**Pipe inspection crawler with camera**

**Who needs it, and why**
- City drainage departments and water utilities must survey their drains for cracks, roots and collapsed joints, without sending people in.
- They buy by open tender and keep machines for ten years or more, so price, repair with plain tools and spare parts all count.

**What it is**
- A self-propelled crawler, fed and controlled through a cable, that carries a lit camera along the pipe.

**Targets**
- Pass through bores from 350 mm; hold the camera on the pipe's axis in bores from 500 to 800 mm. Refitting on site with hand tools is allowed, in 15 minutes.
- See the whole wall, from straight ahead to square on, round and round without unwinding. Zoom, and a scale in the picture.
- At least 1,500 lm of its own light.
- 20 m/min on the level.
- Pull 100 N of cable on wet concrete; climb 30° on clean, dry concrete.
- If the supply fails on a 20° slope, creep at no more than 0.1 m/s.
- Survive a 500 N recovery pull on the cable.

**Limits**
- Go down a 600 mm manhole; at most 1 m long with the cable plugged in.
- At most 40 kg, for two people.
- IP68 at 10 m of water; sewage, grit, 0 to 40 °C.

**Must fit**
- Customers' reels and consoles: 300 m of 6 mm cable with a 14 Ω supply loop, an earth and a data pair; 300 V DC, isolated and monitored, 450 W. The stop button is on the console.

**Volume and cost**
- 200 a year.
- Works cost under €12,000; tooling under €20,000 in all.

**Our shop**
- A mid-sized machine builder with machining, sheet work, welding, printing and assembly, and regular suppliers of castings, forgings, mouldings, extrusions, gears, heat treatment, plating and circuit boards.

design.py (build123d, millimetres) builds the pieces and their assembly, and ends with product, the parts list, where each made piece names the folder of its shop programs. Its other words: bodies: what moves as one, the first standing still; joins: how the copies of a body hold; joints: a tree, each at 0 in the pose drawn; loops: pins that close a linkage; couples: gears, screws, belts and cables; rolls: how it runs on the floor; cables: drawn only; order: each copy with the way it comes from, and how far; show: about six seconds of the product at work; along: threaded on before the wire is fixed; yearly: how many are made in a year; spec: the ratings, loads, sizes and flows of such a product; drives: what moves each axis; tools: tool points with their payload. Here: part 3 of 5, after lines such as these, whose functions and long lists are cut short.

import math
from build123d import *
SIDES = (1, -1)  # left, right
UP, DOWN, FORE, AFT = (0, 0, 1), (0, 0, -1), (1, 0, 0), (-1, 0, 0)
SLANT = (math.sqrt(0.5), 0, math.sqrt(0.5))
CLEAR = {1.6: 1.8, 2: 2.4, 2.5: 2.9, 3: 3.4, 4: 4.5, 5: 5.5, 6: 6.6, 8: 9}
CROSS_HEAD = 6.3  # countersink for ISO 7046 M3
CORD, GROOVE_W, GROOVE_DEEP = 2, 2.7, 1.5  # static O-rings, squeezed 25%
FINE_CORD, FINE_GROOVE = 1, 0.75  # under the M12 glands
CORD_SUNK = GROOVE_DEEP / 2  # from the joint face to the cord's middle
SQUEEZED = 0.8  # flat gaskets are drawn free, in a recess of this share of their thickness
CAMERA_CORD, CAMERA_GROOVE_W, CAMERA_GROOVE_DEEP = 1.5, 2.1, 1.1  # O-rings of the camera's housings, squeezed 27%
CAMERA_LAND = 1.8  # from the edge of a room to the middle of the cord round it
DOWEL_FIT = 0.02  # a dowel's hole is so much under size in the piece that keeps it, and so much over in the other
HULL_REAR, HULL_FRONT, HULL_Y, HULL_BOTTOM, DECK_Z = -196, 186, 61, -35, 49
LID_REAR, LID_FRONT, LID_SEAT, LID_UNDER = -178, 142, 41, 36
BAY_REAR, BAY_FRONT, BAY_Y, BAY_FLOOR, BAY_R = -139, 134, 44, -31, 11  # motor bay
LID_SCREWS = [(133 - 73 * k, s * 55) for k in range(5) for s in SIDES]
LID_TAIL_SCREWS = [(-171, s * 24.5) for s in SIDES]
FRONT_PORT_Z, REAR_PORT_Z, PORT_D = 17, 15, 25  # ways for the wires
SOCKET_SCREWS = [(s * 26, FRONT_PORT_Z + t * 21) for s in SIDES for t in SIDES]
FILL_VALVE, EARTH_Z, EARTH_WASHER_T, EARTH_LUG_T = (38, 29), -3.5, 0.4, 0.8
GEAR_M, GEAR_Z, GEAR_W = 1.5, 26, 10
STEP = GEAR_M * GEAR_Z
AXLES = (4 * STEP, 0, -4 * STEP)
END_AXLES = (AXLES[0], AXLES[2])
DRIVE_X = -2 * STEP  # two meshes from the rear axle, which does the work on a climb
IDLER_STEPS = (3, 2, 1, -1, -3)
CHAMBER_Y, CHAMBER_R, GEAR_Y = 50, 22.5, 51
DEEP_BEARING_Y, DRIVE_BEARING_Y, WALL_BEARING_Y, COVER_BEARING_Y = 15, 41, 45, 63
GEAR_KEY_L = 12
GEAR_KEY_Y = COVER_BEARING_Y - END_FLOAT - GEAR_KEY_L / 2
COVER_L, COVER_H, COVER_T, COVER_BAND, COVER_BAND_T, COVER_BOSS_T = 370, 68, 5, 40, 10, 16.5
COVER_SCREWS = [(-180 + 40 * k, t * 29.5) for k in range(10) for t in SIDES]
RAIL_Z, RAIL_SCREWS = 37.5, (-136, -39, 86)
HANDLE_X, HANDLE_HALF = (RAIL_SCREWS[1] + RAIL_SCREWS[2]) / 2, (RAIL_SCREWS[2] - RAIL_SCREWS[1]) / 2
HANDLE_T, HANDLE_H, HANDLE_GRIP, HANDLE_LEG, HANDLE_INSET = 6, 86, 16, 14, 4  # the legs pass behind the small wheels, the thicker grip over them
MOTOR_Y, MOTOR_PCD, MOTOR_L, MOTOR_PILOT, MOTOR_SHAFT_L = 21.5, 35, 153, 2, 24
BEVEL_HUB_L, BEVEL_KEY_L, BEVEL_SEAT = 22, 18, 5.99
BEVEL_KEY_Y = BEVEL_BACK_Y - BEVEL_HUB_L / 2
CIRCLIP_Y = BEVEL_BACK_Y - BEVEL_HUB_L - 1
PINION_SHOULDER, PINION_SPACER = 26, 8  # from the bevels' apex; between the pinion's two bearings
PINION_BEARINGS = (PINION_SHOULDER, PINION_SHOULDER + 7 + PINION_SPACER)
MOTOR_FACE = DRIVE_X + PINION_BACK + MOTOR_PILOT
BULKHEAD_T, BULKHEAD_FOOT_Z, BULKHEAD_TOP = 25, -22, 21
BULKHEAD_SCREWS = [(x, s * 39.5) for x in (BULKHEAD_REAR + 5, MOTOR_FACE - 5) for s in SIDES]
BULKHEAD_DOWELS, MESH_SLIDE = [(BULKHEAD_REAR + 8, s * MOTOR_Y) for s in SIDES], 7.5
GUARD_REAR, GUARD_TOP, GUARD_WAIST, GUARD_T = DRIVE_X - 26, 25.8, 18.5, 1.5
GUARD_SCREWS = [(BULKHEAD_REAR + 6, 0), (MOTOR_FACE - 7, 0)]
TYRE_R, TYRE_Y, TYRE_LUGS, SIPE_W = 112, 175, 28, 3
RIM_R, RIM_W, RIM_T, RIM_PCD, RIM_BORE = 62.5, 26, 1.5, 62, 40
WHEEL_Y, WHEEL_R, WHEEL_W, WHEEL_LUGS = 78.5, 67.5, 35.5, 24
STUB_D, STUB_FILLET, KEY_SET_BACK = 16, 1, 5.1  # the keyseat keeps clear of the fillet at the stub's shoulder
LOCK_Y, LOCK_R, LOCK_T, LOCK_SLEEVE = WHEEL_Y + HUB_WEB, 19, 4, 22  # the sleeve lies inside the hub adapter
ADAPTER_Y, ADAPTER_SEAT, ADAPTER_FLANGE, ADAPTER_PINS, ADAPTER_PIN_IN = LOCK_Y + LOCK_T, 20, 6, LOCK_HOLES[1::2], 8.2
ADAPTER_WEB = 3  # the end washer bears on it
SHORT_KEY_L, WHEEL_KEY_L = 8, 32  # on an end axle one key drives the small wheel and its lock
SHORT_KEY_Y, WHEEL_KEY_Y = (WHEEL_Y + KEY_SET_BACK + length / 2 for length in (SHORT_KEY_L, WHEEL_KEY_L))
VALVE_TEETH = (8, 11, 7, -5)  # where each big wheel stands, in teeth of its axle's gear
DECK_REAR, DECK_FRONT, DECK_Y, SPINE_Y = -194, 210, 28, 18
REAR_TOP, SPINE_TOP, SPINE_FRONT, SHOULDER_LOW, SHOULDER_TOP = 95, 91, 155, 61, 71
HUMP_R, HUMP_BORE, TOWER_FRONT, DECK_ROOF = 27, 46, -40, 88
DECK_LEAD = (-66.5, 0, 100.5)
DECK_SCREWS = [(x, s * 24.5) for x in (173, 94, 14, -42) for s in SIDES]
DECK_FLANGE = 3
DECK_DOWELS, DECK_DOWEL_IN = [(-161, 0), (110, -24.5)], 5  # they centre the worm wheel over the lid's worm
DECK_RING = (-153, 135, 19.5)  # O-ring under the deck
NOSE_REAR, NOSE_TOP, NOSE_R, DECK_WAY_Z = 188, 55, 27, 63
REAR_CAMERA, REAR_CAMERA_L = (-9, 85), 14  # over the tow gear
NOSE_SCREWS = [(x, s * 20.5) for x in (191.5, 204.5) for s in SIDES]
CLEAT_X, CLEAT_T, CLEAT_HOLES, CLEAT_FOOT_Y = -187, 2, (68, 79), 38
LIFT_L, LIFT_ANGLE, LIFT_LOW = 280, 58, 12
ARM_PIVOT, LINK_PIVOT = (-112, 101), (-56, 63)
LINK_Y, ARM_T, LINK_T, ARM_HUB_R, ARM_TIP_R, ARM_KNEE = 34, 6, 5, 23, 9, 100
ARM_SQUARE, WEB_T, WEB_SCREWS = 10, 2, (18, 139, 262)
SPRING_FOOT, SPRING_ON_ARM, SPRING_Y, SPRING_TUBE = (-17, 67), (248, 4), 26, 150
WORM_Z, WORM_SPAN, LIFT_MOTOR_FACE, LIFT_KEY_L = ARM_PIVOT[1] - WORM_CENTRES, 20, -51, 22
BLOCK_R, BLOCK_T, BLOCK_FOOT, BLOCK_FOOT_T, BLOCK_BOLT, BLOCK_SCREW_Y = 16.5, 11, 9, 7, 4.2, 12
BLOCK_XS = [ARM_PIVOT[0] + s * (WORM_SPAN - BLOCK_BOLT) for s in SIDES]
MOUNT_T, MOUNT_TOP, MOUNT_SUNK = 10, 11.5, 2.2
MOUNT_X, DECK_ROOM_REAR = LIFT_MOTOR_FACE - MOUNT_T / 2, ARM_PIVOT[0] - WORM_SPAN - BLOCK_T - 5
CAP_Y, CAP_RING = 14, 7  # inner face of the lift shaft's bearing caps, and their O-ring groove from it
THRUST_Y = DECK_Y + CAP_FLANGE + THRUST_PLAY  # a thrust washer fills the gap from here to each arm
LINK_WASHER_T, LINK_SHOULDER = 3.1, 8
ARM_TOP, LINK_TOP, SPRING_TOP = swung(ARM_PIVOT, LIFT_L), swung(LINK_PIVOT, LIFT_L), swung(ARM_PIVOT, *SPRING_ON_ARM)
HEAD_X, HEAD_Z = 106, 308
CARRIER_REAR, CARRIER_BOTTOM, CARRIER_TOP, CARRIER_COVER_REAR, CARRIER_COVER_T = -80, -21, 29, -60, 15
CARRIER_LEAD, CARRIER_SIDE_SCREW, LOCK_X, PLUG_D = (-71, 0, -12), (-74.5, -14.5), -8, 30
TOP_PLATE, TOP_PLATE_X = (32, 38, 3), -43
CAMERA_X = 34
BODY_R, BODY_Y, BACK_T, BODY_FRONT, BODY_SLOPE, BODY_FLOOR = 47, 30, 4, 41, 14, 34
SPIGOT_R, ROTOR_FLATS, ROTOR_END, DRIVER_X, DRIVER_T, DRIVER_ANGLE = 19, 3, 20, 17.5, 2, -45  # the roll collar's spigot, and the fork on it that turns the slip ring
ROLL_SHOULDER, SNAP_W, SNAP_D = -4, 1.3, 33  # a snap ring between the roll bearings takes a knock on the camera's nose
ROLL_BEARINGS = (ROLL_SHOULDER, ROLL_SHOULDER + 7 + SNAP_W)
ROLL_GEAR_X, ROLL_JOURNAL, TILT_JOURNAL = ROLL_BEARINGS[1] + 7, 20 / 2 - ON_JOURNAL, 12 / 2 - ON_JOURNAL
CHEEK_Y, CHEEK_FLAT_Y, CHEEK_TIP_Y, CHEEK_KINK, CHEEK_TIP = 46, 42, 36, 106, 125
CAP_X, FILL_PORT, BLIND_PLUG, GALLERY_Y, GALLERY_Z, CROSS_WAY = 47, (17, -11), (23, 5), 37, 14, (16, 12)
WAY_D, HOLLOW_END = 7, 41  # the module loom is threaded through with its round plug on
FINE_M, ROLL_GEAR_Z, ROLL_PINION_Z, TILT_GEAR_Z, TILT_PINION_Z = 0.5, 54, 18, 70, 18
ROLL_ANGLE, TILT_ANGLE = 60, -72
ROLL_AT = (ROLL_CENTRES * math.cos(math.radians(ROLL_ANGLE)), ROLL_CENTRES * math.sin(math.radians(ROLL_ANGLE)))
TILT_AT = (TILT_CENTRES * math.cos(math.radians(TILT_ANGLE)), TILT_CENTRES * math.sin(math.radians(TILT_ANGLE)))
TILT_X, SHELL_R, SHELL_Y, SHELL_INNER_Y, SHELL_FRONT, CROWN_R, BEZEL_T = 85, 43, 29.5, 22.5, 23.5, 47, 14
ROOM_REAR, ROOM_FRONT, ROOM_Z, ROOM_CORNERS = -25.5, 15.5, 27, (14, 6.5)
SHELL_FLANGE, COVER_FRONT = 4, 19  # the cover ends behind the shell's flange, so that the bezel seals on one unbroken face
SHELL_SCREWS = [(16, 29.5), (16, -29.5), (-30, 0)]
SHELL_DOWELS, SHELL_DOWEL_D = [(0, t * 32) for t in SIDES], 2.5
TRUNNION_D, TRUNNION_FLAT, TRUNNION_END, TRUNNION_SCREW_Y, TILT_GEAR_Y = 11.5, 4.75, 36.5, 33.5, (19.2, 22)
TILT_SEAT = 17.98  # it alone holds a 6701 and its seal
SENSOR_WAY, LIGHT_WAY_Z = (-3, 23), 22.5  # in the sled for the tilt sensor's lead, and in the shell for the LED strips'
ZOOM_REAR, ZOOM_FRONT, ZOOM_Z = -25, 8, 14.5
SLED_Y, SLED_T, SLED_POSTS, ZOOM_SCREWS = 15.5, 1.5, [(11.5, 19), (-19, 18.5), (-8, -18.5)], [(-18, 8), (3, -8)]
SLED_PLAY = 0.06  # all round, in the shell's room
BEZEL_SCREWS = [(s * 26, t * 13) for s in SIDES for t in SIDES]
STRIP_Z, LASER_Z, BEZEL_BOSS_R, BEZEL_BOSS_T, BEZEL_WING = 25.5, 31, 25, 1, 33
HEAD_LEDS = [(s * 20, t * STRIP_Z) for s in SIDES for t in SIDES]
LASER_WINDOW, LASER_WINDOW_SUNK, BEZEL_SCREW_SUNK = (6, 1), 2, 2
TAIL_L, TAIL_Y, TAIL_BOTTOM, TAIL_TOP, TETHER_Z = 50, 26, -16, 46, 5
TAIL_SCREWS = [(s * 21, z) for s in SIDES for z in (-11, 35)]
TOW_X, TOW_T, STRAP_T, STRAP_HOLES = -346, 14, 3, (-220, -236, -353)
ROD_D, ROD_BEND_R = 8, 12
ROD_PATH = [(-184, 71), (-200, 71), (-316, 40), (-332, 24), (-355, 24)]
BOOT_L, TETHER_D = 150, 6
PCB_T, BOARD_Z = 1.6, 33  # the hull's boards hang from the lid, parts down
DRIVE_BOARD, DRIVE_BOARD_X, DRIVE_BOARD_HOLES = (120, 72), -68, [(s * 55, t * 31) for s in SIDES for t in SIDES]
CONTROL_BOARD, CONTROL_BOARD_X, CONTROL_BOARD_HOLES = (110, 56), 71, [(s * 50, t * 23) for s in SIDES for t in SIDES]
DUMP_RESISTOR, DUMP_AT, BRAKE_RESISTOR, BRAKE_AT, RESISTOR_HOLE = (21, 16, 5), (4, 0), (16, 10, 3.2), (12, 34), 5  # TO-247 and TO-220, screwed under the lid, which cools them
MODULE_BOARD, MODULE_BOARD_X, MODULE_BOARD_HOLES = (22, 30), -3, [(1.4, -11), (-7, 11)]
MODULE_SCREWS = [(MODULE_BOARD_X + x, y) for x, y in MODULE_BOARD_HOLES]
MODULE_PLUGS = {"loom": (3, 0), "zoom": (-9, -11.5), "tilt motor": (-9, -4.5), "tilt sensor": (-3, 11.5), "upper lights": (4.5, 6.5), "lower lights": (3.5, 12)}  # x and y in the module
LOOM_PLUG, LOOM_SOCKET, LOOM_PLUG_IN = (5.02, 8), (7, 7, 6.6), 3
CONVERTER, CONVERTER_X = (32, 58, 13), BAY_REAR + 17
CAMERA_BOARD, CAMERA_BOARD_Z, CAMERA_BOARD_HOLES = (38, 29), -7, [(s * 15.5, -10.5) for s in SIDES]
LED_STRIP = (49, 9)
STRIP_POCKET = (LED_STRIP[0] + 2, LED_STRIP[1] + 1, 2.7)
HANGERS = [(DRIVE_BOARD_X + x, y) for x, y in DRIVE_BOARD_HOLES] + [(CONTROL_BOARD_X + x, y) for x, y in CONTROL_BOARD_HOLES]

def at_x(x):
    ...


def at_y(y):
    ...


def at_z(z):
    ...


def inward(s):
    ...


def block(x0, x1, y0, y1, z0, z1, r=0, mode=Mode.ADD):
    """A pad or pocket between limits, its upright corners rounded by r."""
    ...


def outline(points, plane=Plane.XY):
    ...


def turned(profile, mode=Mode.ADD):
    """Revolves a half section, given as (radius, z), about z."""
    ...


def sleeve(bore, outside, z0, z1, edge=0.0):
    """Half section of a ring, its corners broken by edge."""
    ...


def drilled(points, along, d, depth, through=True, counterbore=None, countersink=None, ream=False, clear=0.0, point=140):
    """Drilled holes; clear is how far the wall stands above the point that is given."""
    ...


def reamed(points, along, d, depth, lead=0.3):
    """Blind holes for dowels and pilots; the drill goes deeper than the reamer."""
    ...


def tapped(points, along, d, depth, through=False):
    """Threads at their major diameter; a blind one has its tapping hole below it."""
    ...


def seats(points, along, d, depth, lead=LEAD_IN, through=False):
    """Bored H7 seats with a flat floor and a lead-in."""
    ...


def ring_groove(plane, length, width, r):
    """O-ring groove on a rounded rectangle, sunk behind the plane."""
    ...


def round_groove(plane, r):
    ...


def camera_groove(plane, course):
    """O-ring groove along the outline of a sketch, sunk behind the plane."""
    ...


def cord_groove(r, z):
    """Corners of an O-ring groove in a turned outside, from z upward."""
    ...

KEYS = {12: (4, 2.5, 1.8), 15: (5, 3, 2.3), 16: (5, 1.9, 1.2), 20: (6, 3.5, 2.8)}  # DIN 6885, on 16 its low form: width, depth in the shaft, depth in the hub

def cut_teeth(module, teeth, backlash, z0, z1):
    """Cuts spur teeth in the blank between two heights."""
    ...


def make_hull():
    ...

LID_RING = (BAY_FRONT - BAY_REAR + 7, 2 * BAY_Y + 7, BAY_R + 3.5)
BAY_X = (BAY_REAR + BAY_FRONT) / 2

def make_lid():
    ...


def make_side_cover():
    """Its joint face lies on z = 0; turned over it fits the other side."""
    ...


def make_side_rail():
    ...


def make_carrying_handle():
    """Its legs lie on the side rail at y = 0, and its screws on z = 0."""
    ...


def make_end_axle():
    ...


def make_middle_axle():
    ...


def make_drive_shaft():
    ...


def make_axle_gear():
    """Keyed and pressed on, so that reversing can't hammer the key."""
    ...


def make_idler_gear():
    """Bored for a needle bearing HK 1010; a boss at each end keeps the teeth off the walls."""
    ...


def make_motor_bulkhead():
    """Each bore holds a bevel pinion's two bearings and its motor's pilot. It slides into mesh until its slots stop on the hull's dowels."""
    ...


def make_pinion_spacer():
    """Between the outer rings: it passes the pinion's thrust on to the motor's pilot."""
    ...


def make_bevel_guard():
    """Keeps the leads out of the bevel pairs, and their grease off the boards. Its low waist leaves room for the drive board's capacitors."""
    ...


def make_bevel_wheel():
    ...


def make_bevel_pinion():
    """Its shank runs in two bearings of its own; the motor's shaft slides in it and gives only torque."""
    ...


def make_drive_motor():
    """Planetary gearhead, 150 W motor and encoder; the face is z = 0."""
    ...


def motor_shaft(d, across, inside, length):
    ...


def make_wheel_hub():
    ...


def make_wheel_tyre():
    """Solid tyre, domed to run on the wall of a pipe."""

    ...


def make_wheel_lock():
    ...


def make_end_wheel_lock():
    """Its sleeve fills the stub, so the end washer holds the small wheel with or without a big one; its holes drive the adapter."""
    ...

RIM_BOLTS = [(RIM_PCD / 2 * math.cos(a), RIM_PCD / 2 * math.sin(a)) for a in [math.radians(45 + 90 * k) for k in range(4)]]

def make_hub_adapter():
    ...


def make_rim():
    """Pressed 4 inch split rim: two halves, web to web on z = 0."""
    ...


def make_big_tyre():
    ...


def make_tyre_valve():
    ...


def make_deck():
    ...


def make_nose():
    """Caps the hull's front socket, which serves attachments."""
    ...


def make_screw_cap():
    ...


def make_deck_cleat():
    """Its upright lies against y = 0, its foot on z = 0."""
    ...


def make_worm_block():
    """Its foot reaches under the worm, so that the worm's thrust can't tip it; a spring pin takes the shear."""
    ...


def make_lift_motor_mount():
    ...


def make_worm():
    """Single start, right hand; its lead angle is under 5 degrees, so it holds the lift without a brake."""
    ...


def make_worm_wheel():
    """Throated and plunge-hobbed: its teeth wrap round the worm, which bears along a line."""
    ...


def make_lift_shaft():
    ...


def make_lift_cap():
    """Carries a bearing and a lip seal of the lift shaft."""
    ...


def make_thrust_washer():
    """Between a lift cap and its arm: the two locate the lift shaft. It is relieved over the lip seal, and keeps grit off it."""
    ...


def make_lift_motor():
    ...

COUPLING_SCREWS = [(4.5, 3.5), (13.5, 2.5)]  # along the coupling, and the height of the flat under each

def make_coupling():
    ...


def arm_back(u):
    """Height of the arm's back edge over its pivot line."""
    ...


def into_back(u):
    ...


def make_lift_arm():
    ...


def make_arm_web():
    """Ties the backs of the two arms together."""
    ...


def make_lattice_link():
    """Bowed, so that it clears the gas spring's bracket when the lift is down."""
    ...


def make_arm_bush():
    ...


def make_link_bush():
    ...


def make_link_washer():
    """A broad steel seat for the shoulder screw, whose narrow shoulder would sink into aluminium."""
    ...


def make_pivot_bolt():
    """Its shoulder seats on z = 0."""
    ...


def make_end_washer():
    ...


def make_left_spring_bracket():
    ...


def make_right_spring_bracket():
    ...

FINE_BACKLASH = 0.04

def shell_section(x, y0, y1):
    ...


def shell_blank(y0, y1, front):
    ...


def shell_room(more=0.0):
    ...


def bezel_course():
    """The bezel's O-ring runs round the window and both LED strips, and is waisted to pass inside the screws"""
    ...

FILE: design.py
def make_tilt_shell():
    """The cover seats on the metal round its O-ring, on two dowels."""
    behind = SHELL_FRONT - SHELL_FLANGE
    with BuildPart() as shell:
        shell_blank(-SHELL_Y, SHELL_INNER_Y, behind)
        extrude(shell_section(behind, -SHELL_Y, SHELL_Y), SHELL_FLANGE, dir=FORE)
        extrude(at_y(SHELL_INNER_Y) * shell_room(behind - ROOM_FRONT), SHELL_Y - SHELL_INNER_Y, dir=inward(-1), mode=Mode.SUBTRACT)
        extrude(at_y(SHELL_INNER_Y) * shell_room(), 2 * SHELL_INNER_Y, dir=inward(1), mode=Mode.SUBTRACT)
        camera_groove(Plane((0, SHELL_INNER_Y, 0), FORE, (0, 1, 0)), shell_room(CAMERA_LAND))
        block(-30, 12, -4.5, 4.5, SHELL_R - 4, SHELL_R + 1, 4.4, Mode.SUBTRACT)
        seats([(0, -SHELL_Y, 0)], inward(-1), TILT_SEAT, SHELL_Y - SHELL_INNER_Y, through=True)
        tapped([(x, SHELL_INNER_Y, z) for x, z in SHELL_SCREWS], inward(1), 2, 6.5)
        reamed([(x, SHELL_INNER_Y, z) for x, z in SHELL_DOWELS], inward(1), SHELL_DOWEL_D - DOWEL_FIT, 3.5)
        tapped([(x, -SHELL_INNER_Y, z) for x, z in SLED_POSTS], inward(1), 2, 4.8)
        seats([(SHELL_FRONT, 0, 0)], AFT, 30, SHELL_FRONT - ROOM_FRONT, 0, through=True)
        drilled([(SHELL_FRONT, 0, t * LIGHT_WAY_Z) for t in SIDES], AFT, 4.5, SHELL_FRONT - ROOM_FRONT + 2)
        tapped([(SHELL_FRONT, y, z) for y, z in BEZEL_SCREWS if y < 0], AFT, 2.5, 7)
        tapped([(SHELL_FRONT, y, z) for y, z in BEZEL_SCREWS if y > 0], AFT, 2.5, SHELL_FLANGE, through=True)
    return shell.part


def make_tilt_cover():
    t = SHELL_Y - SHELL_INNER_Y
    with BuildPart() as cover:
        shell_blank(SHELL_INNER_Y, SHELL_Y, COVER_FRONT)
        with BuildSketch(at_y(SHELL_Y)):
            add(shell_room(COVER_FRONT - ROOM_FRONT))
            split(bisect_by=Plane.YZ)
        extrude(amount=t, dir=inward(1))
        seats([(0, SHELL_Y, 0)], inward(1), TILT_SEAT, t, through=True)
        drilled([(x, SHELL_Y, z) for x, z in SHELL_SCREWS], inward(1), CLEAR[2], t, counterbore=(4.2, 2.2))
        reamed([(x, SHELL_INNER_Y, z) for x, z in SHELL_DOWELS], inward(-1), SHELL_DOWEL_D + DOWEL_FIT, 3)
    return cover.part


def make_bezel():
    front, crest = SHELL_FRONT + BEZEL_T, SHELL_FRONT + BEZEL_T + BEZEL_BOSS_T
    with BuildPart() as bezel:
        extrude(shell_section(SHELL_FRONT, -SHELL_Y, SHELL_Y), BEZEL_T, dir=FORE)
        with BuildSketch(at_x(front)) as boss:  # a ring round the lens, with a wing for the screws on each side
            Circle(BEZEL_BOSS_R)
            Rectangle(2 * SHELL_Y, BEZEL_WING)
            fillet([v for v in boss.vertices() if abs(v.X) < SHELL_Y - 1], 3.5)
        extrude(amount=BEZEL_BOSS_T)
        revolve(outline([(crest, 0), (crest, 23), (crest - 6, 17), (SHELL_FRONT, 17), (SHELL_FRONT, 0)]), Axis.X, mode=Mode.SUBTRACT)
        seats([(SHELL_FRONT, 0, 0)], FORE, 38.4, 7, 0)
        with BuildSketch(at_x(SHELL_FRONT)):
            with Locations((0, STRIP_Z), (0, -STRIP_Z)):
                RectangleRounded(*STRIP_POCKET)
        extrude(amount=4.5, mode=Mode.SUBTRACT)
        drilled([(front, y, z) for y, z in HEAD_LEDS], AFT, 10, BEZEL_T - 4.5, countersink=12)
        camera_groove(Plane((SHELL_FRONT, 0, 0), (0, 1, 0), AFT), bezel_course())
        drilled([(front, 0, t * LASER_Z) for t in SIDES], AFT, 4.1, BEZEL_T - 3.5, through=False, counterbore=(LASER_WINDOW[0] + 0.1, LASER_WINDOW_SUNK))
        seats([(front, 0, t * LASER_Z) for t in SIDES], AFT, 11.5, 0.6, 0)
        drilled([(front, y, t * LASER_Z + z) for t in SIDES for y, z in ((4.5, 0), (-4.5, 0), (0, 4.5), (0, -4.5))], AFT, 1.5, 3, through=False)
        drilled([(crest, y, z) for y, z in BEZEL_SCREWS], AFT, CLEAR[2.5], crest - SHELL_FRONT, counterbore=(5.3, BEZEL_SCREW_SUNK + BEZEL_BOSS_T))
    return bezel.part


def make_camera_sled():
    """It fits the shell's room closely and pilots the tilt motor, which sets the tilt gears' centres."""
    with BuildPart() as sled:
        with BuildSketch():
            add(shell_room(-SLED_PLAY))
            with Locations(TILT_AT):
                Circle((4 + DOWEL_FIT) / 2, mode=Mode.SUBTRACT)
        extrude(amount=SLED_T)
        drilled([(x, z, 0) for x, z in SLED_POSTS + ZOOM_SCREWS], UP, 2.2, SLED_T)
        drilled([(*SENSOR_WAY, 0)], UP, 5.2, SLED_T)
        drilled([(TILT_AT[0] + s * 4.5, TILT_AT[1], 0) for s in SIDES], UP, CLEAR[1.6], SLED_T)
    return sled.part


def make_zoom_block():
    with BuildPart() as zoom:
        block(ZOOM_REAR, ZOOM_FRONT, -SLED_Y, SLED_Y, -ZOOM_Z, ZOOM_Z)
        with BuildSketch(at_x(ZOOM_FRONT)):
            Circle(13)
        extrude(amount=7)
        drilled([(x, SLED_Y, z) for x, z in ZOOM_SCREWS], inward(1), 2, 4)
        drilled([(x, y, ZOOM_Z) for x, y in MODULE_SCREWS], DOWN, 2, 4)
    return zoom.part


def make_loom_socket():
    """It lies on the module board, its mouth toward -y."""
    width, length, height = LOOM_SOCKET
    with BuildPart() as part:
        block(-width / 2, width / 2, -length / 2, length / 2, 0, height)
        drilled([(0, -length / 2, height / 2)], inward(-1), 5, LOOM_PLUG_IN)
    return part.part


TRUNNION_R, MAGNET = TRUNNION_D / 2, (6, 1.5)
TILT_TRACK, TILT_TRACK_Y = 5.97, SHELL_INNER_Y + 4  # the geared trunnion's seal track before its chrome; the bearing passes over it


def trunnion_pin(track, end):
    return [(track, BODY_Y - 0.5), (TRUNNION_R, BODY_Y), (TRUNNION_R, end - 0.5), (TRUNNION_R - 0.35, end)]


def make_geared_trunnion():
    """Fast in the left cheek: the tilt pinion climbs round it, and the tilt sensor reads the magnet in its face. It is austenitic, and so leaves the magnet's field alone."""
    tip, (low, high), pocket = FINE_M * (TILT_GEAR_Z / 2 + 1), TILT_GEAR_Y, MAGNET[0] / 2 + 0.05
    with BuildPart() as trunnion:
        turned([(0, low + MAGNET[1]), (pocket, low + MAGNET[1]), (pocket, low), (tip, low), (tip, high), (6.7, high), (6.7, SHELL_INNER_Y), (TILT_JOURNAL, SHELL_INNER_Y),
                (TILT_JOURNAL, TILT_TRACK_Y), (TILT_TRACK, TILT_TRACK_Y), *trunnion_pin(TILT_TRACK, TRUNNION_END), (0, TRUNNION_END)])
        cut_teeth(FINE_M, TILT_GEAR_Z, FINE_BACKLASH, low, high)
        block(TRUNNION_FLAT, 6, -5, 5, BODY_Y + 0.5, TRUNNION_END, mode=Mode.SUBTRACT)
    return trunnion.part


def make_hollow_trunnion():
    """Pressed to the floor of the right cheek's seat, its notch toward the gallery, so that the loom's plug can turn into its bore."""
    with BuildPart() as trunnion:
        turned([(4.4, SHELL_INNER_Y - 0.6), (TILT_JOURNAL - 0.3, SHELL_INNER_Y - 0.6), (TILT_JOURNAL, SHELL_INNER_Y), *trunnion_pin(TILT_JOURNAL, HOLLOW_END), (4, HOLLOW_END), (4, SHELL_INNER_Y - 0.2)])
        block(0, TRUNNION_D, -WAY_D / 2, WAY_D / 2, GALLERY_Y - WAY_D / 2, HOLLOW_END, mode=Mode.SUBTRACT)
    return trunnion.part


def make_led_strip():
    with BuildPart() as board:
        block(-LED_STRIP[0] / 2, LED_STRIP[0] / 2, -LED_STRIP[1] / 2, LED_STRIP[1] / 2, 0, PCB_T, 2)
        block(-3, 3, -8, -0.5, 0, PCB_T, 1, Mode.SUBTRACT)
    return board.part


def plain_board(size, holes, d):
    with BuildPart() as board:
        block(-size[0] / 2, size[0] / 2, -size[1] / 2, size[1] / 2, 0, PCB_T, 3)
        drilled([(x, y, 0) for x, y in holes], UP, d, PCB_T)
    return board.part


def make_drive_board():
    return plain_board(DRIVE_BOARD, DRIVE_BOARD_HOLES, 3.2)


def make_control_board():
    return plain_board(CONTROL_BOARD, CONTROL_BOARD_HOLES, 3.2)


def make_camera_board():
    return plain_board(CAMERA_BOARD, CAMERA_BOARD_HOLES, 2.2)


def make_module_board():
    return plain_board(MODULE_BOARD, MODULE_BOARD_HOLES, 2.2)


# ---------------------------------------------------------------- tail

TAIL_REAR = HULL_REAR - TAIL_L
TAIL_RING = (31, 52, 9)


def make_tail_housing():
    with BuildPart() as tail:
        block(TAIL_REAR, HULL_REAR, -TAIL_Y, TAIL_Y, TAIL_BOTTOM, TAIL_TOP)
        chamfer(tail.edges().filter_by(Axis.X).group_by(Axis.Z)[-1], 4)
        with BuildSketch(at_x(HULL_REAR)):
            with Locations((0, REAR_PORT_Z)):
                RectangleRounded(26, 47, 6.5)
        extrude(amount=-34, mode=Mode.SUBTRACT)
        ring_groove(Plane((HULL_REAR, 0, REAR_PORT_Z), (0, 1, 0), FORE), *TAIL_RING)
        tapped([(TAIL_REAR, 0, TETHER_Z)], FORE, 24, TAIL_L - 34, through=True)  # M24 x 1.5 for the tether socket
        drilled([(TAIL_REAR, y, z) for y, z in TAIL_SCREWS], FORE, CLEAR[4], TAIL_L, counterbore=(7.5, 7))
        for s in SIDES:
            tapped([(x, s * TAIL_Y, TETHER_Z) for x in STRAP_HOLES[:2]], inward(s), 4, 9)
    return tail.part


def make_tow_collar():
    """Takes the pull of the tether off the plug's shoulder."""
    with BuildPart() as collar:
        with BuildSketch(at_x(TOW_X)) as face:
            add(outline([(TAIL_Y, -6), (TAIL_Y, 16), (6, 32), (-6, 32), (-TAIL_Y, 16), (-TAIL_Y, -6), (-10, -15), (10, -15)]))
            fillet([v for v in face.vertices() if abs(v.X) < 20], 12)
        extrude(amount=-TOW_T)
        drilled([(TOW_X, 0, TETHER_Z)], AFT, 18.5, TOW_T)
        drilled([(TOW_X, 0, ROD_PATH[-1][1])], AFT, ROD_D + 0.2, TOW_X - ROD_PATH[-1][0] + 0.2, through=False)
        for s in SIDES:
            tapped([(STRAP_HOLES[2], s * TAIL_Y, TETHER_Z)], inward(s), 4, 9)
    return collar.part


def make_tow_strap():
    with BuildPart() as strap:
        block(TOW_X - TOW_T, STRAP_HOLES[0] + 8, -9, 9, 0, STRAP_T, 4)
        drilled([(x, 0, 0) for x in STRAP_HOLES], UP, CLEAR[4], STRAP_T)
    return strap.part


def make_tail_rod():
    with BuildPart() as rod:
        with BuildLine(Plane.XZ):
            FilletPolyline(*ROD_PATH, radius=ROD_BEND_R)
        with BuildSketch(at_x(ROD_PATH[0][0])):
            with Locations((0, ROD_PATH[0][1])):
                Circle(ROD_D / 2)
        sweep()
    return rod.part


PLUG_SHOULDER = TAIL_REAR - TOW_X
SOCKET_RING_R = 14  # O-ring under the socket's flange


def make_tether_socket():
    with BuildPart() as socket:
        turned([(0, -12), (12, -12), (12, 0), (16, 0), (16, 4), (11, 4), (11, 18), (0, 18)])
        round_groove(Plane(origin=(0, 0, 0), z_dir=DOWN), SOCKET_RING_R)
    return socket.part


def make_tether_plug():
    """Six-pin plug with its coupling nut; the tether's aramid is potted in it."""
    end = PLUG_SHOULDER + TOW_T + 25
    with BuildPart() as plug:
        turned([(11, 5), (15, 5), (16, 6), (16, 32), (13, 35), (13, PLUG_SHOULDER), (9, PLUG_SHOULDER), (9, end - 1), (8, end), (3.1, end), (3.1, 24), (0, 24), (0, 18), (11, 18)])
    return plug.part

def make_tether_boot():
    with BuildPart() as boot:
        turned([(8.5, 0), (15.5, 0), (14.5, 30), (5.2, BOOT_L), (TETHER_D / 2 + 0.1, BOOT_L), (7, 25), (8.3, 25)])
    return boot.part


# ---------------------------------------------------------------- standard and bought parts

CAP_HEADS = {1.6: (3, 1.5), 2: (3.8, 1.5), 2.5: (4.5, 2), 3: (5.5, 2.5), 4: (7, 3), 5: (8.5, 4), 6: (10, 5)}


def socket(across, top, deep):
    with BuildSketch(at_z(top)) as hexagon:
        RegularPolygon(across / 2, 6, major_radius=False)
    extrude(hexagon.sketch, -deep, mode=Mode.SUBTRACT)


def screw(name):
    """A screw by its standard and size; the origin is the face that bears on the work, or the top of a countersunk or set screw."""
    standard, size = name.split()
    d, length = (float(v) for v in size[1:].split("x"))
    r, key = d / 2, {3: 2, 4: 2.5, 5: 3, 8: 4}.get(d)
    shank = [(0, -length), (r - 0.1 * d, -length), (r, 0.1 * d - length)]
    with BuildPart() as part:
        if standard == "ISO4762":
            head, key = CAP_HEADS[d]
            turned([*shank, (r, 0), (head / 2, 0), (head / 2, 0.9 * d), (head / 2 - 0.08 * d, d), (0, d)])
            socket(key, d, 0.55 * d)
        elif standard == "ISO7380":
            turned([*shank, (r, 0), (0.95 * d, 0), (0.95 * d, 0.08 * d), (0.72 * d, 0.36 * d), (0.4 * d, 0.55 * d), (0, 0.55 * d)])
            socket(key, 0.55 * d, 0.35 * d)
        elif standard == "ISO10642":
            turned([*shank, (r, -0.62 * d), (1.12 * d, 0), (0, 0)])
            socket(key, 0, 0.44 * d)
        elif standard == "ISO4026":
            turned([*shank, (r, 0), (0, 0)])
            socket(key, 0, 0.4 * length)
        else:
            turned([*shank, (r, 0), (0, 0)])
            hexagon({4: 7, 8: 13}[d], 0, {4: 2.8, 8: 5.3}[d])
    return part.part


def cross_screw(length):
    """Countersunk M3 with a cross recess; the origin is the top of its head."""
    with BuildPart() as part:
        turned([(0, -length), (1.2, -length), (1.5, 0.3 - length), (1.5, 1.5 - CROSS_HEAD / 2), (2.75, 2.75 - CROSS_HEAD / 2), (2.75, 0), (0, 0)])
        for plane in (Plane.XZ, Plane.YZ):
            extrude(outline([(-1.6, 0), (-0.5, -1.8), (0.5, -1.8), (1.6, 0)], plane), 0.35, both=True, mode=Mode.SUBTRACT)
    return part.part


def hexagon(across, z0, z1):
    with BuildSketch(at_z(z0)) as flats:
        RegularPolygon(across / 2, 6, major_radius=False)
    extrude(flats.sketch, z1 - z0)


def make_rim_nut():
    with BuildPart() as nut:
        hexagon(13, 0, 6.8)
        turned(sleeve(0, 8, 0, 6.8), Mode.SUBTRACT)
    return nut.part


def make_shoulder_screw():
    top = LINK_SHOULDER + 4.5
    with BuildPart() as part:
        turned([(0, -9.5), (2.5, -9.5), (2.5, 0), (3, 0), (3, LINK_SHOULDER), (5, LINK_SHOULDER), (5, top - 0.5), (4.5, top), (0, top)])
        socket(3, top, 2.5)
    return part.part


def ring(bore, outside, z0, z1, edge=0.0):
    with BuildPart() as part:
        turned(sleeve(bore, outside, z0, z1, edge))
    return part.part


BEARINGS = {"6904": (20, 37, 9), "3902": (15, 28, 10), "6902": (15, 28, 7), "6802": (15, 24, 5), "6804": (20, 32, 7), "6000": (10, 26, 8), "6701": (12, 18, 4)}


def bearing(number):
    """Inner and outer ring."""
    bore, outside, width = BEARINGS[number]
    split = bore + 0.32 * (outside - bore)
    return ring(bore, split, 0, width), ring(split + 0.1, outside, 0, width)


def lip_seal(shaft, outside, width):
    """Two lips back to back: one holds the gas in, the other the water and grit out."""
    a, b, w = shaft / 2, outside / 2, width
    half = [(b, 0), (b - 0.8, 0), (b - 0.8, 0.35 * w), (a + 0.9, 0.35 * w), (a + 0.9, 0.08 * w), (a - 0.05, 0.2 * w), (a + 0.3, 0.4 * w)]
    with BuildPart() as seal:
        turned([*half, *[(r, w - z) for r, z in reversed(half)]])
    return seal.part


def dowel(d, length):
    edge = min(0.1 * d, 0.6)
    with BuildPart() as pin:
        turned([(0, 0), (d / 2 - edge, 0), (d / 2, edge), (d / 2, length - edge), (d / 2 - edge, length), (0, length)])
    return pin.part


def cord_round(course, d=CAMERA_CORD):
    """Cord along the outline of a sketch."""
    path = course.wire()
    with BuildPart() as cord:
        with BuildSketch(Plane(path @ 0, z_dir=path % 0)):
            Circle(d / 2)
        sweep(path=path)
    return cord.part


def o_ring(length, width, r):
    """Cord on a rounded rectangle, lying on z = 0."""
    with BuildSketch() as course:
        SlotOverall(length, width) if r >= width / 2 else RectangleRounded(length, width, r)
    return cord_round(course.sketch, CORD)


def key(d, length):
    width, deep, in_hub = KEYS[d]
    with BuildPart() as part:
        with BuildSketch(at_x(d / 2 - deep)):
            Rectangle(width, length)
        extrude(amount=math.floor(deep + in_hub))
    return part.part


def make_circlip():
    with BuildPart() as clip:
        with BuildSketch():
            with Locations((0.3, 0)):
                Circle(7.5)
            with Locations((-7.2, 2.2), (-7.2, -2.2)):
                Circle(1.9)
                Circle(0.85, mode=Mode.SUBTRACT)
            Circle(5.75, mode=Mode.SUBTRACT)
            Rectangle(10, 1, align=(Align.MAX, Align.CENTER), mode=Mode.SUBTRACT)
        extrude(amount=1)
    return clip.part


def make_snap_ring():
    with BuildPart() as clip:
        turned(sleeve(SNAP_D - 4.6, SNAP_D, 0, SNAP_W - 0.1))
        block(0, SNAP_D, -3, 3, 0, SNAP_W, mode=Mode.SUBTRACT)
    return clip.part


def round_o_ring(r, d=CORD):
    with BuildPart() as cord:
        Torus(r, d / 2)
    return cord.part


def make_spring_dowel():
    """Slotted, and drawn as its holes close it."""
    with BuildPart() as dowel:
        turned(sleeve(3, 5.04, 0, 14, 0.4))
        block(0, 3, -0.3, 0.3, 0, 14, mode=Mode.SUBTRACT)
    return dowel.part


GLAND_IN, GLAND_OUT, LEAD_D = 11, 22, 6


def make_lead_gland():
    """Seals and grips the jacket of the lift's lead, whose plugs lie in the dry."""
    with BuildPart() as gland:
        turned([(0, -GLAND_IN), (6, -GLAND_IN), (6, 5.5), (8.3, 5.5), (8.3, 17), (6, GLAND_OUT), (0, GLAND_OUT)])
        hexagon(15, 0, 3.5)
        turned(sleeve(12, 14.6, 0, FINE_GROOVE), Mode.SUBTRACT)
        drilled([(0, 0, -GLAND_IN)], UP, LEAD_D, GLAND_IN + GLAND_OUT, counterbore=(8, GLAND_IN + 5))
    return gland.part


SOCKET_RINGS = (-8, 3.2)  # grooves in the front socket's two spigots


def make_front_socket():
    t, inner, outer = NOSE_REAR - HULL_FRONT, PORT_D / 2 - 0.05, PLUG_D / 2
    with BuildPart() as part:
        block(-30.5, 30.5, -25.5, 25.5, 0, t, 4)
        turned([(0, -14), (inner, -14), *cord_groove(inner, SOCKET_RINGS[0]), (inner, t), (outer, t), *cord_groove(outer, SOCKET_RINGS[1]), (outer, t + 5), (10, t + 5), (10, t + 1), (0, t + 1)])
        drilled([(y, z - FRONT_PORT_Z, t) for y, z in SOCKET_SCREWS], DOWN, 3.2, t, countersink=6.8)
    return part.part


def make_fill_valve():
    with BuildPart() as valve:
        turned([(0, -8), (4, -8), (4, 4), (3.8, 4), (3.8, 8), (5, 8), (5, 17), (0, 17)])
        hexagon(12, 0, 4)
    return valve.part


def brick(length, width, height, r=2):
    with BuildPart() as part:
        block(-length / 2, length / 2, -width / 2, width / 2, 0, height, r)
    return part.part


def power_resistor(length, width, height):
    """Its cooled face is z = 0, and its leads leave toward -x."""
    with BuildPart() as part:
        block(-length / 2, length / 2, -width / 2, width / 2, 0, height, 0.5)
        drilled([(RESISTOR_HOLE, 0, 0)], UP, 3.2, height)
    return part.part


def make_slip_ring():
    with BuildPart() as stator:
        turned([(0, 0), (6.25, 0), (6.25, 20), (2.55, 20), (2.55, 10), (0, 10)])
    return stator.part


def make_slip_ring_rotor():
    with BuildPart() as rotor:
        turned(sleeve(0, 5, 5, ROTOR_END))
        for s in SIDES:
            block(-3, 3, s * ROTOR_FLATS / 2, s * 3, DRIVER_X - 1, ROTOR_END, mode=Mode.SUBTRACT)
    return rotor.part


def make_sled_post():
    with BuildPart() as post:
        length = SHELL_INNER_Y + SLED_Y
        turned([(0, -4), (1, -4), (1, 0), (2, 0), (2, length), (1, length), (1, length - 6), (0, length - 6)])
    return post.part


def make_camera_lens():
    with BuildPart() as lens:
        turned([(0, 0), (4.95, 0), (4.95, 7), (3, 7.7), (0, 8)])
    return lens.part


def make_rear_camera():
    with BuildPart() as camera:
        turned([(0, 0), (7.95, 0), (7.95, REAR_CAMERA_L), (4, REAR_CAMERA_L), (3.5, REAR_CAMERA_L - 1), (0, REAR_CAMERA_L - 1)])
    return camera.part


# ---------------------------------------------------------------- places

CHASSIS = Pos(0, 0, TYRE_R)
HEAD = CHASSIS * Pos(HEAD_X, 0, HEAD_Z)
CAMERA = HEAD * Pos(CAMERA_X, 0, 0)
TILT = CAMERA * Pos(TILT_X, 0, 0)
LEFT = (0, 1, 0)


def up(z):
    return Pos(0, 0, z)


def aimed(frame, at, way, across=None):
    """A place whose z axis points that way."""
    return frame * (Plane(at, across, way) if across else Plane(origin=at, z_dir=way)).location


def outboard(s, x, y, z=0.0, turn=0.0, frame=CHASSIS):
    return aimed(frame, (x, s * y, z), (0, s, 0), FORE) * Rot(0, 0, turn)


def upright(pivot, y, angle=LIFT_ANGLE, frame=CHASSIS):
    """A place in a side plane: x runs along a link, and z toward the right."""
    return aimed(frame, (pivot[0], y, pivot[1]), (0, -1, 0), FORE) * Rot(0, 0, angle)


def forward(frame, x, y=0.0, z=0.0, turn=0.0):
    return aimed(frame, (x, y, z), FORE, LEFT) * Rot(0, 0, turn)


def backward(frame, x, y=0.0, z=0.0):
    return aimed(frame, (x, y, z), AFT, (0, -1, 0))


def sunk(thickness):
    """From the face that a flat gasket lies on to the gasket's own, as it is drawn."""
    return up((SQUEEZED - 1) * thickness / 2)


ENDS = [(x, s) for x in END_AXLES for s in SIDES]
END_PLACES = [outboard(s, x, 0, turn=teeth * 360 / GEAR_Z) for (x, s), teeth in zip(ENDS, VALVE_TEETH)]
MIDDLE_PLACES = [outboard(s, 0, 0) for s in SIDES]
SHAFT_PLACES = [outboard(s, DRIVE_X, 0) for s in SIDES]
AXLE_PLACES = END_PLACES + MIDDLE_PLACES
IDLERS = [(k, s) for k in IDLER_STEPS for s in SIDES]
IDLER_PLACES = [outboard(s, k * STEP, GEAR_Y, turn=k % 2 * 180 / GEAR_Z) for k, s in IDLERS]
RIM_PLACES = [p * Pos(0, 0, TYRE_Y) for p in END_PLACES]
MOTOR_PLACES = [aimed(CHASSIS, (MOTOR_FACE, s * MOTOR_Y, 0), AFT, inward(s)) for s in SIDES]
PINION_PLACES = [aimed(CHASSIS, (DRIVE_X, s * MOTOR_Y, 0), FORE, inward(s)) for s in SIDES]
ARM = upright(ARM_PIVOT, 0)
WORM = aimed(CHASSIS, (ARM_PIVOT[0], 0, WORM_Z), FORE, DOWN)
CAP_PLACES = [outboard(s, ARM_PIVOT[0], CAP_Y, ARM_PIVOT[1]) for s in SIDES]
BLOCK_PLACES = [backward(CHASSIS, ARM_PIVOT[0] - WORM_SPAN, 0, WORM_Z), forward(CHASSIS, ARM_PIVOT[0] + WORM_SPAN, 0, WORM_Z)]
LINK_PINS = [(p, s) for p in (LINK_PIVOT, LINK_TOP) for s in SIDES]
SPRING_PINS = [(p, s) for p in (SPRING_FOOT, SPRING_TOP) for s in SIDES]
ROLL_MOTOR = aimed(CAMERA, (BODY_FLOOR, *ROLL_AT), AFT, LEFT)
TILT_MOTOR = outboard(1, TILT_AT[0], SLED_Y, TILT_AT[1], frame=TILT)
ROLL_PINION_X = ROLL_GEAR_X + 1.4
ROLL_SHAFT_L = BODY_FLOOR - 12 - ROLL_PINION_X
ROLL_PINION = forward(CAMERA, ROLL_PINION_X, *ROLL_AT, ROLL_ANGLE + 180 / ROLL_PINION_Z)
TILT_PINION = TILT_MOTOR * up(3.5) * Rot(0, 0, -TILT_ANGLE)
GLAND_PLACES = [aimed(CHASSIS, DECK_LEAD, SLANT, LEFT), aimed(HEAD, CARRIER_LEAD, -Vector(SLANT), LEFT)]
FRONT_SOCKET = forward(CHASSIS, HULL_FRONT, 0, FRONT_PORT_Z)
FILL = outboard(1, FILL_PORT[0], CHEEK_FLAT_Y, FILL_PORT[1], 50, CAMERA)
TAIL = backward(CHASSIS, TAIL_REAR, 0, TETHER_Z)
TOP_PLATE_PLACE = HEAD * Pos(TOP_PLATE_X, 0, CARRIER_TOP + CARRIER_COVER_T)
EARTH = backward(CHASSIS, HULL_REAR, 0, EARTH_Z)
CAMERA_BOARD_X = BODY_FLOOR - 3
LOOM_SOCKET_PLACE = TILT * Pos(*MODULE_PLUGS["loom"], ZOOM_Z + PCB_T)
LOOM_PLUG_AT = (MODULE_PLUGS["loom"][0], MODULE_PLUGS["loom"][1] - LOOM_SOCKET[1] / 2 + LOOM_PLUG_IN - LOOM_PLUG[1], ZOOM_Z + PCB_T + LOOM_SOCKET[2] / 2)
DUMP_PLACE = aimed(CHASSIS, (*DUMP_AT, LID_UNDER), DOWN, LEFT)
BRAKE_PLACES = [aimed(CHASSIS, (BRAKE_AT[0], s * BRAKE_AT[1], LID_UNDER), DOWN, FORE) for s in SIDES]


def copies(part, places):
    return [place * part for place in places]


if __name__ == "__main__":
    inner_6904, outer_6904 = bearing("6904")
    inner_3902, outer_3902 = bearing("3902")
    inner_6902, outer_6902 = bearing("6902")
    inner_6802, outer_6802 = bearing("6802")
    inner_6804, outer_6804 = bearing("6804")
    inner_6000, outer_6000 = bearing("6000")
    inner_6701, outer_6701 = bearing("6701")
    axle_bearings = [p * up(COVER_BEARING_Y) for p in AXLE_PLACES] + [p * up(DRIVE_BEARING_Y) for p in SHAFT_PLACES]
    deep_bearings = [p * up(DEEP_BEARING_Y) for p in END_PLACES]
    wall_bearings = [p * up(WALL_BEARING_Y) for p in MIDDLE_PLACES]
    cover_bearings = [p * up(COVER_BEARING_Y) for p in SHAFT_PLACES]
    shaft_bearings = CAP_PLACES + [p * up(z) for z in PINION_BEARINGS for p in PINION_PLACES]
    roll_bearings = [forward(CAMERA, x) for x in ROLL_BEARINGS]
    tilt_bearings = [outboard(s, 0, SHELL_INNER_Y, frame=TILT) for s in SIDES]

    assembly = Compound(children=[
        CHASSIS * make_hull(),  # Hull-1
        CHASSIS * make_lid(),  # Lid-1
        CHASSIS * Pos(BAY_X, 0, LID_SEAT + CORD_SUNK) * o_ring(*LID_RING),  # Lid seal-1
        *copies(screw("ISO4762 M4x10"), [CHASSIS * Pos(x, y, DECK_Z - 4) for x, y in LID_SCREWS]),  # Lid screw
        *copies(screw("ISO4762 M4x14"), [CHASSIS * Pos(x, y, DECK_Z) for x, y in LID_TAIL_SCREWS]),  # Lid tail screw
        *copies(make_side_cover(), [outboard(s, 0, HULL_Y) for s in SIDES]),  # Side cover
        *copies(o_ring(AXLES[0] - AXLES[2] + 2 * CHAMBER_R + 2 + GROOVE_W, 2 * CHAMBER_R + 2 + GROOVE_W, 30), [outboard(s, 0, HULL_Y + CORD_SUNK) for s in SIDES]),  # Side cover seal
        *copies(screw("ISO4762 M4x12"), [outboard(s, x, HULL_Y + COVER_T, z) for s in SIDES for x, z in COVER_SCREWS]),  # Cover screw
        *copies(make_side_rail(), [outboard(s, 0, HULL_Y, RAIL_Z) for s in SIDES]),  # Side rail
        *copies(screw("ISO7380 M4x12"), [outboard(s, RAIL_SCREWS[0], HULL_Y + 6, RAIL_Z) for s in SIDES]),  # Rail screw
        *copies(make_carrying_handle(), [CHASSIS * Pos(HANDLE_X, s * (HULL_Y + 6), RAIL_Z) * Rot(0, 0, 90 - 90 * s) for s in SIDES]),  # Carrying handle
        *copies(screw("ISO7380 M4x20"), [outboard(s, x, HULL_Y + 6 + HANDLE_T, RAIL_Z) for s in SIDES for x in RAIL_SCREWS[1:]]),  # Handle screw
        *copies(make_end_axle(), END_PLACES),  # End axle
        *copies(make_middle_axle(), MIDDLE_PLACES),  # Middle axle
        *copies(make_drive_shaft(), SHAFT_PLACES),  # Drive shaft
        *copies(make_axle_gear(), [p * up(GEAR_Y) for p in AXLE_PLACES + SHAFT_PLACES]),  # Axle gear
        *copies(key(20, GEAR_KEY_L), [p * up(GEAR_KEY_Y) for p in AXLE_PLACES + SHAFT_PLACES]),  # Gear key
        *copies(make_idler_gear(), IDLER_PLACES),  # Idler gear
        *copies(ring(10.03, 14.02, 0, GEAR_W, 0.3), IDLER_PLACES),  # Idler bearing
        *copies(dowel(10, 22), [outboard(s, k * STEP, BAY_Y + 1) for k, s in IDLERS]),  # Idler pin
        *copies(inner_6902, shaft_bearings),  # Shaft bearing inner
        *copies(outer_6902, shaft_bearings),  # Shaft bearing outer
        *copies(inner_6802, wall_bearings),  # Wall bearing inner
        *copies(outer_6802, wall_bearings),  # Wall bearing outer
        *copies(inner_6904, axle_bearings),  # Axle bearing inner
        *copies(outer_6904, axle_bearings),  # Axle bearing outer
        *copies(inner_3902, deep_bearings),  # Deep bearing inner
        *copies(outer_3902, deep_bearings),  # Deep bearing outer
        *copies(inner_6804, cover_bearings),  # Cover bearing inner
        *copies(outer_6804, cover_bearings),  # Cover bearing outer
        *copies(lip_seal(20, 30, 5), [p * up(HULL_Y + COVER_BOSS_T - 5) for p in AXLE_PLACES]),  # Axle seal
        *copies(lip_seal(15, 26, 7), [p * up(DECK_Y - CAP_Y - 5) for p in CAP_PLACES]),  # Shaft seal
        *copies(make_bevel_wheel(), [p * up(MOTOR_Y) for p in SHAFT_PLACES]),  # Bevel wheel
        *copies(make_circlip(), [p * up(CIRCLIP_Y) for p in SHAFT_PLACES]),  # Circlip
        *copies(key(12, BEVEL_KEY_L), [p * up(BEVEL_KEY_Y) for p in SHAFT_PLACES]),  # Bevel key
        *copies(key(STUB_D, SHORT_KEY_L), [p * up(SHORT_KEY_Y) for p in MIDDLE_PLACES]),  # Short key
        *copies(make_bevel_pinion(), PINION_PLACES),  # Bevel pinion
        *copies(make_pinion_spacer(), [p * up(PINION_SHOULDER + 7) for p in PINION_PLACES]),  # Pinion spacer
        CHASSIS * make_motor_bulkhead(),  # Motor bulkhead-1
        *copies(dowel(6, 12), [CHASSIS * Pos(x, y, BULKHEAD_FOOT_Z - 8) for x, y in BULKHEAD_DOWELS]),  # Bulkhead dowel
        *copies(screw("ISO4762 M4x50"), [CHASSIS * Pos(x, y, BULKHEAD_TOP) for x, y in BULKHEAD_SCREWS]),  # Bulkhead screw
        CHASSIS * make_bevel_guard(),  # Bevel guard-1
        *copies(screw("ISO7380 M3x6"), [CHASSIS * Pos(x, y, BULKHEAD_TOP + GUARD_T) for x, y in GUARD_SCREWS]),  # Guard screw
        *copies(make_drive_motor(), MOTOR_PLACES),  # Drive motor
        *copies(motor_shaft(10, 9, 10, MOTOR_SHAFT_L), MOTOR_PLACES),  # Drive motor shaft
        *copies(screw("ISO7380 M4x30"), [p * Rot(0, 0, 45 + 90 * k) * Pos(MOTOR_PCD / 2, 0, BULKHEAD_T) for p in MOTOR_PLACES for k in range(4)]),  # Motor screw
        CHASSIS * Pos(CONVERTER_X, 0, BAY_FLOOR) * brick(*CONVERTER),  # Power converter-1
        CHASSIS * Pos(CONVERTER_X, 0, BAY_FLOOR + CONVERTER[2]) * brick(30, 40, 8),  # Tether modem-1
        EARTH * ring(3.2, 9, 0, EARTH_LUG_T),  # Earth lug-1
        EARTH * up(EARTH_LUG_T) * ring(3.2, 6, 0, EARTH_WASHER_T),  # Earth washer-1
        EARTH * up(EARTH_LUG_T + EARTH_WASHER_T) * screw("ISO4762 M3x6"),  # Earth screw-1
        aimed(CHASSIS, (DRIVE_BOARD_X, 0, BOARD_Z), DOWN, FORE) * make_drive_board(),  # Drive board-1
        aimed(CHASSIS, (CONTROL_BOARD_X, 0, BOARD_Z), DOWN, FORE) * make_control_board(),  # Control board-1
        *copies(ring(3.2, 6, BOARD_Z, LID_UNDER), [CHASSIS * Pos(x, y, 0) for x, y in HANGERS]),  # Board spacer
        *copies(screw("ISO4762 M3x10"), [aimed(CHASSIS, (x, y, BOARD_Z - PCB_T), DOWN) for x, y in HANGERS]),  # Board screw
        DUMP_PLACE * power_resistor(*DUMP_RESISTOR),  # Dump resistor-1
        *copies(power_resistor(*BRAKE_RESISTOR), BRAKE_PLACES),  # Brake resistor
        DUMP_PLACE * Pos(RESISTOR_HOLE, 0, DUMP_RESISTOR[2]) * screw("ISO7380 M3x10"),  # Dump resistor screw-1
        *copies(screw("ISO7380 M3x8"), [p * Pos(RESISTOR_HOLE, 0, BRAKE_RESISTOR[2]) for p in BRAKE_PLACES]),  # Brake resistor screw
        backward(CHASSIS, HULL_REAR, *FILL_VALVE) * make_fill_valve(),  # Fill valve-1
        FRONT_SOCKET * make_front_socket(),  # Front socket-1
        FRONT_SOCKET * up(SOCKET_RINGS[0] + GROOVE_W / 2) * round_o_ring(PORT_D / 2 - CORD_SUNK),  # Port seal-1
        *copies(screw("ISO10642 M3x8"), [forward(CHASSIS, NOSE_REAR, y, z) for y, z in SOCKET_SCREWS]),  # Socket screw
        *copies(make_wheel_hub(), [p * up(WHEEL_Y) for p in AXLE_PLACES]),  # Wheel hub
        *copies(make_wheel_tyre(), [p * up(WHEEL_Y) for p in AXLE_PLACES]),  # Wheel tyre
        *copies(make_wheel_lock(), [p * up(LOCK_Y) for p in MIDDLE_PLACES]),  # Wheel lock
        *copies(make_end_wheel_lock(), [p * up(LOCK_Y) for p in END_PLACES]),  # End wheel lock
        *copies(screw("ISO4762 M5x12"), [p * up(LOCK_Y + LOCK_T) for p in MIDDLE_PLACES]),  # Wheel screw
        *copies(key(STUB_D, WHEEL_KEY_L), [p * up(WHEEL_KEY_Y) for p in END_PLACES]),  # Wheel key
        *copies(make_hub_adapter(), [p * up(ADAPTER_Y) for p in END_PLACES]),  # Hub adapter
        *copies(dowel(4, 12), [p * Pos(x, y, ADAPTER_Y + ADAPTER_PIN_IN - 12) for p in END_PLACES for x, y in ADAPTER_PINS]),  # Adapter pin
        *copies(screw("ISO4762 M5x16"), [p * up(ADAPTER_Y + ADAPTER_SEAT + ADAPTER_WEB + 2) for p in END_PLACES]),  # Adapter screw
        *copies(make_rim(), RIM_PLACES),  # Rim
        *copies(make_big_tyre(), RIM_PLACES),  # Big tyre
        *copies(make_tyre_valve(), RIM_PLACES),  # Tyre valve
        *copies(screw("ISO4017 M8x20"), [p * Pos(x, y, -RIM_T - ADAPTER_FLANGE) * Rot(180, 0, 0) for p in RIM_PLACES for x, y in RIM_BOLTS]),  # Rim bolt
        *copies(ring(8.4, 16, 0, 1.6), [p * Pos(x, y, RIM_T) for p in RIM_PLACES for x, y in RIM_BOLTS]),  # Rim washer
        *copies(make_rim_nut(), [p * Pos(x, y, RIM_T + 1.6) for p in RIM_PLACES for x, y in RIM_BOLTS]),  # Rim nut
        CHASSIS * make_deck(),  # Deck-1
        CHASSIS * Pos((DECK_RING[0] + DECK_RING[1]) / 2, 0, DECK_Z + CORD_SUNK) * o_ring(DECK_RING[1] - DECK_RING[0], 2 * DECK_RING[2], 8),  # Deck seal-1
        *copies(screw("ISO4762 M4x10"), [CHASSIS * Pos(x, y, DECK_Z + DECK_FLANGE) for x, y in DECK_SCREWS]),  # Deck screw
        *copies(dowel(4, 10), [CHASSIS * Pos(x, y, DECK_Z - DECK_DOWEL_IN) for x, y in DECK_DOWELS]),  # Deck dowel
        *copies(make_deck_cleat(), [CHASSIS * Pos(CLEAT_X, s * DECK_Y, DECK_Z) * Rot(0, 0, 90 - 90 * s) for s in SIDES]),  # Deck cleat
        *copies(screw("ISO7380 M3x8"), [outboard(s, CLEAT_X, DECK_Y + CLEAT_T, z) for s in SIDES for z in CLEAT_HOLES]),  # Cleat screw
        *copies(screw("ISO4762 M4x8"), [CHASSIS * Pos(CLEAT_X, s * CLEAT_FOOT_Y, DECK_Z + CLEAT_T) for s in SIDES]),  # Cleat foot screw
        CHASSIS * make_nose(),  # Nose-1
        *copies(screw("ISO4762 M3x16"), [CHASSIS * Pos(x, y, SHOULDER_TOP - 7) for x, y in NOSE_SCREWS]),  # Nose screw
        *copies(make_screw_cap(), [CHASSIS * Pos(x, y, SHOULDER_TOP) for x, y in NOSE_SCREWS]),  # Screw cap
        forward(CHASSIS, DECK_FRONT, 0, DECK_WAY_Z) * screw("ISO4026 M8x6"),  # Way plug-1
        WORM * make_worm(),  # Worm-1
        *copies(make_worm_block(), BLOCK_PLACES),  # Worm block
        *copies(inner_6000, BLOCK_PLACES),  # Worm bearing inner
        *copies(outer_6000, BLOCK_PLACES),  # Worm bearing outer
        WORM * up(31) * make_coupling(),  # Coupling-1
        *copies(screw("ISO4026 M3x4"), [aimed(WORM, (flat + 4, 0, 31 + z), FORE) for z, flat in COUPLING_SCREWS]),  # Coupling screw
        forward(CHASSIS, LIFT_MOTOR_FACE - MOUNT_T, 0, WORM_Z) * make_lift_motor_mount(),  # Lift motor mount-1
        aimed(CHASSIS, (LIFT_MOTOR_FACE, 0, WORM_Z), AFT, DOWN) * make_lift_motor(),  # Lift motor-1
        aimed(CHASSIS, (LIFT_MOTOR_FACE, 0, WORM_Z), AFT, DOWN) * motor_shaft(6, 5.5, 5, 20.5),  # Lift motor shaft-1
        *copies(screw("ISO4762 M2x12"), [backward(CHASSIS, LIFT_MOTOR_FACE - MOUNT_T + MOUNT_SUNK, s * 6, WORM_Z + t * 6) for s in SIDES for t in SIDES]),  # Lift motor screw
        *copies(screw("ISO4762 M4x40"), [CHASSIS * Pos(MOUNT_X, s * BLOCK_SCREW_Y, WORM_Z + MOUNT_TOP) for s in SIDES]),  # Mount screw
        *copies(screw("ISO4762 M4x14"), [CHASSIS * Pos(x, s * BLOCK_SCREW_Y, DECK_Z + BLOCK_FOOT_T) for x in BLOCK_XS for s in SIDES]),  # Block screw
        *copies(make_spring_dowel(), [CHASSIS * Pos(x, 0, DECK_Z - 7) for x in BLOCK_XS]),  # Block dowel
        *copies(make_lift_cap(), CAP_PLACES),  # Lift cap
        *copies(round_o_ring(HUMP_BORE / 2 - CORD_SUNK), [p * up(CAP_RING + GROOVE_W / 2) for p in CAP_PLACES]),  # Cap seal
        ARM * make_lift_shaft(),  # Lift shaft-1
        ARM * key(15, LIFT_KEY_L),  # Lift key-1
        ARM * make_worm_wheel(),  # Worm wheel-1
        CAP_PLACES[0] * ring(28.2, 38, -5, 0),  # Lift sensor-1
        CAP_PLACES[0] * ring(23.96, 28, -5, -0.8),  # Lift sensor rotor-1
        *copies(make_thrust_washer(), [outboard(s, ARM_PIVOT[0], THRUST_Y, ARM_PIVOT[1]) for s in SIDES]),  # Thrust washer
        *copies(make_lift_arm(), [upright(ARM_PIVOT, y) for y in (LINK_Y + ARM_T, -LINK_Y)]),  # Lift arm
        *copies(make_end_washer(), [outboard(s, ARM_PIVOT[0], LINK_Y + ARM_T, ARM_PIVOT[1]) for s in SIDES] + [p * up(ADAPTER_Y + ADAPTER_SEAT + ADAPTER_WEB) for p in END_PLACES]),  # End washer
        *copies(screw("ISO4762 M5x12"), [outboard(s, ARM_PIVOT[0], LINK_Y + ARM_T + 2, ARM_PIVOT[1]) for s in SIDES]),  # Arm screw
        ARM * make_arm_web(),  # Arm web-1
        *copies(screw("ISO7380 M3x8"), [aimed(ARM, (u, arm_back(u), s * (LINK_Y + ARM_T / 2)), -Vector(into_back(u))) * up(WEB_T) for u in WEB_SCREWS for s in SIDES]),  # Web screw
        *copies(make_arm_bush(), [outboard(s, ARM_TOP[0], LINK_Y, ARM_TOP[1]) for s in SIDES]),  # Arm bush
        *copies(make_pivot_bolt(), [outboard(s, ARM_TOP[0], DECK_Y, ARM_TOP[1], 30) for s in SIDES]),  # Pivot bolt
        *copies(make_lattice_link(), [upright(LINK_PIVOT, y) for y in (LINK_Y + LINK_T, -LINK_Y)]),  # Lattice link
        *copies(make_link_bush(), [outboard(s, p[0], LINK_Y, p[1]) for p, s in LINK_PINS]),  # Link bush
        *copies(make_link_washer(), [outboard(s, p[0], DECK_Y, p[1]) for p, s in LINK_PINS]),  # Link washer

        *copies(make_shoulder_screw(), [outboard(s, p[0], DECK_Y + LINK_WASHER_T, p[1]) for p, s in LINK_PINS]),  # Link screw
        CHASSIS * make_left_spring_bracket(),  # Left spring bracket-1
        CHASSIS * make_right_spring_bracket(),  # Right spring bracket-1
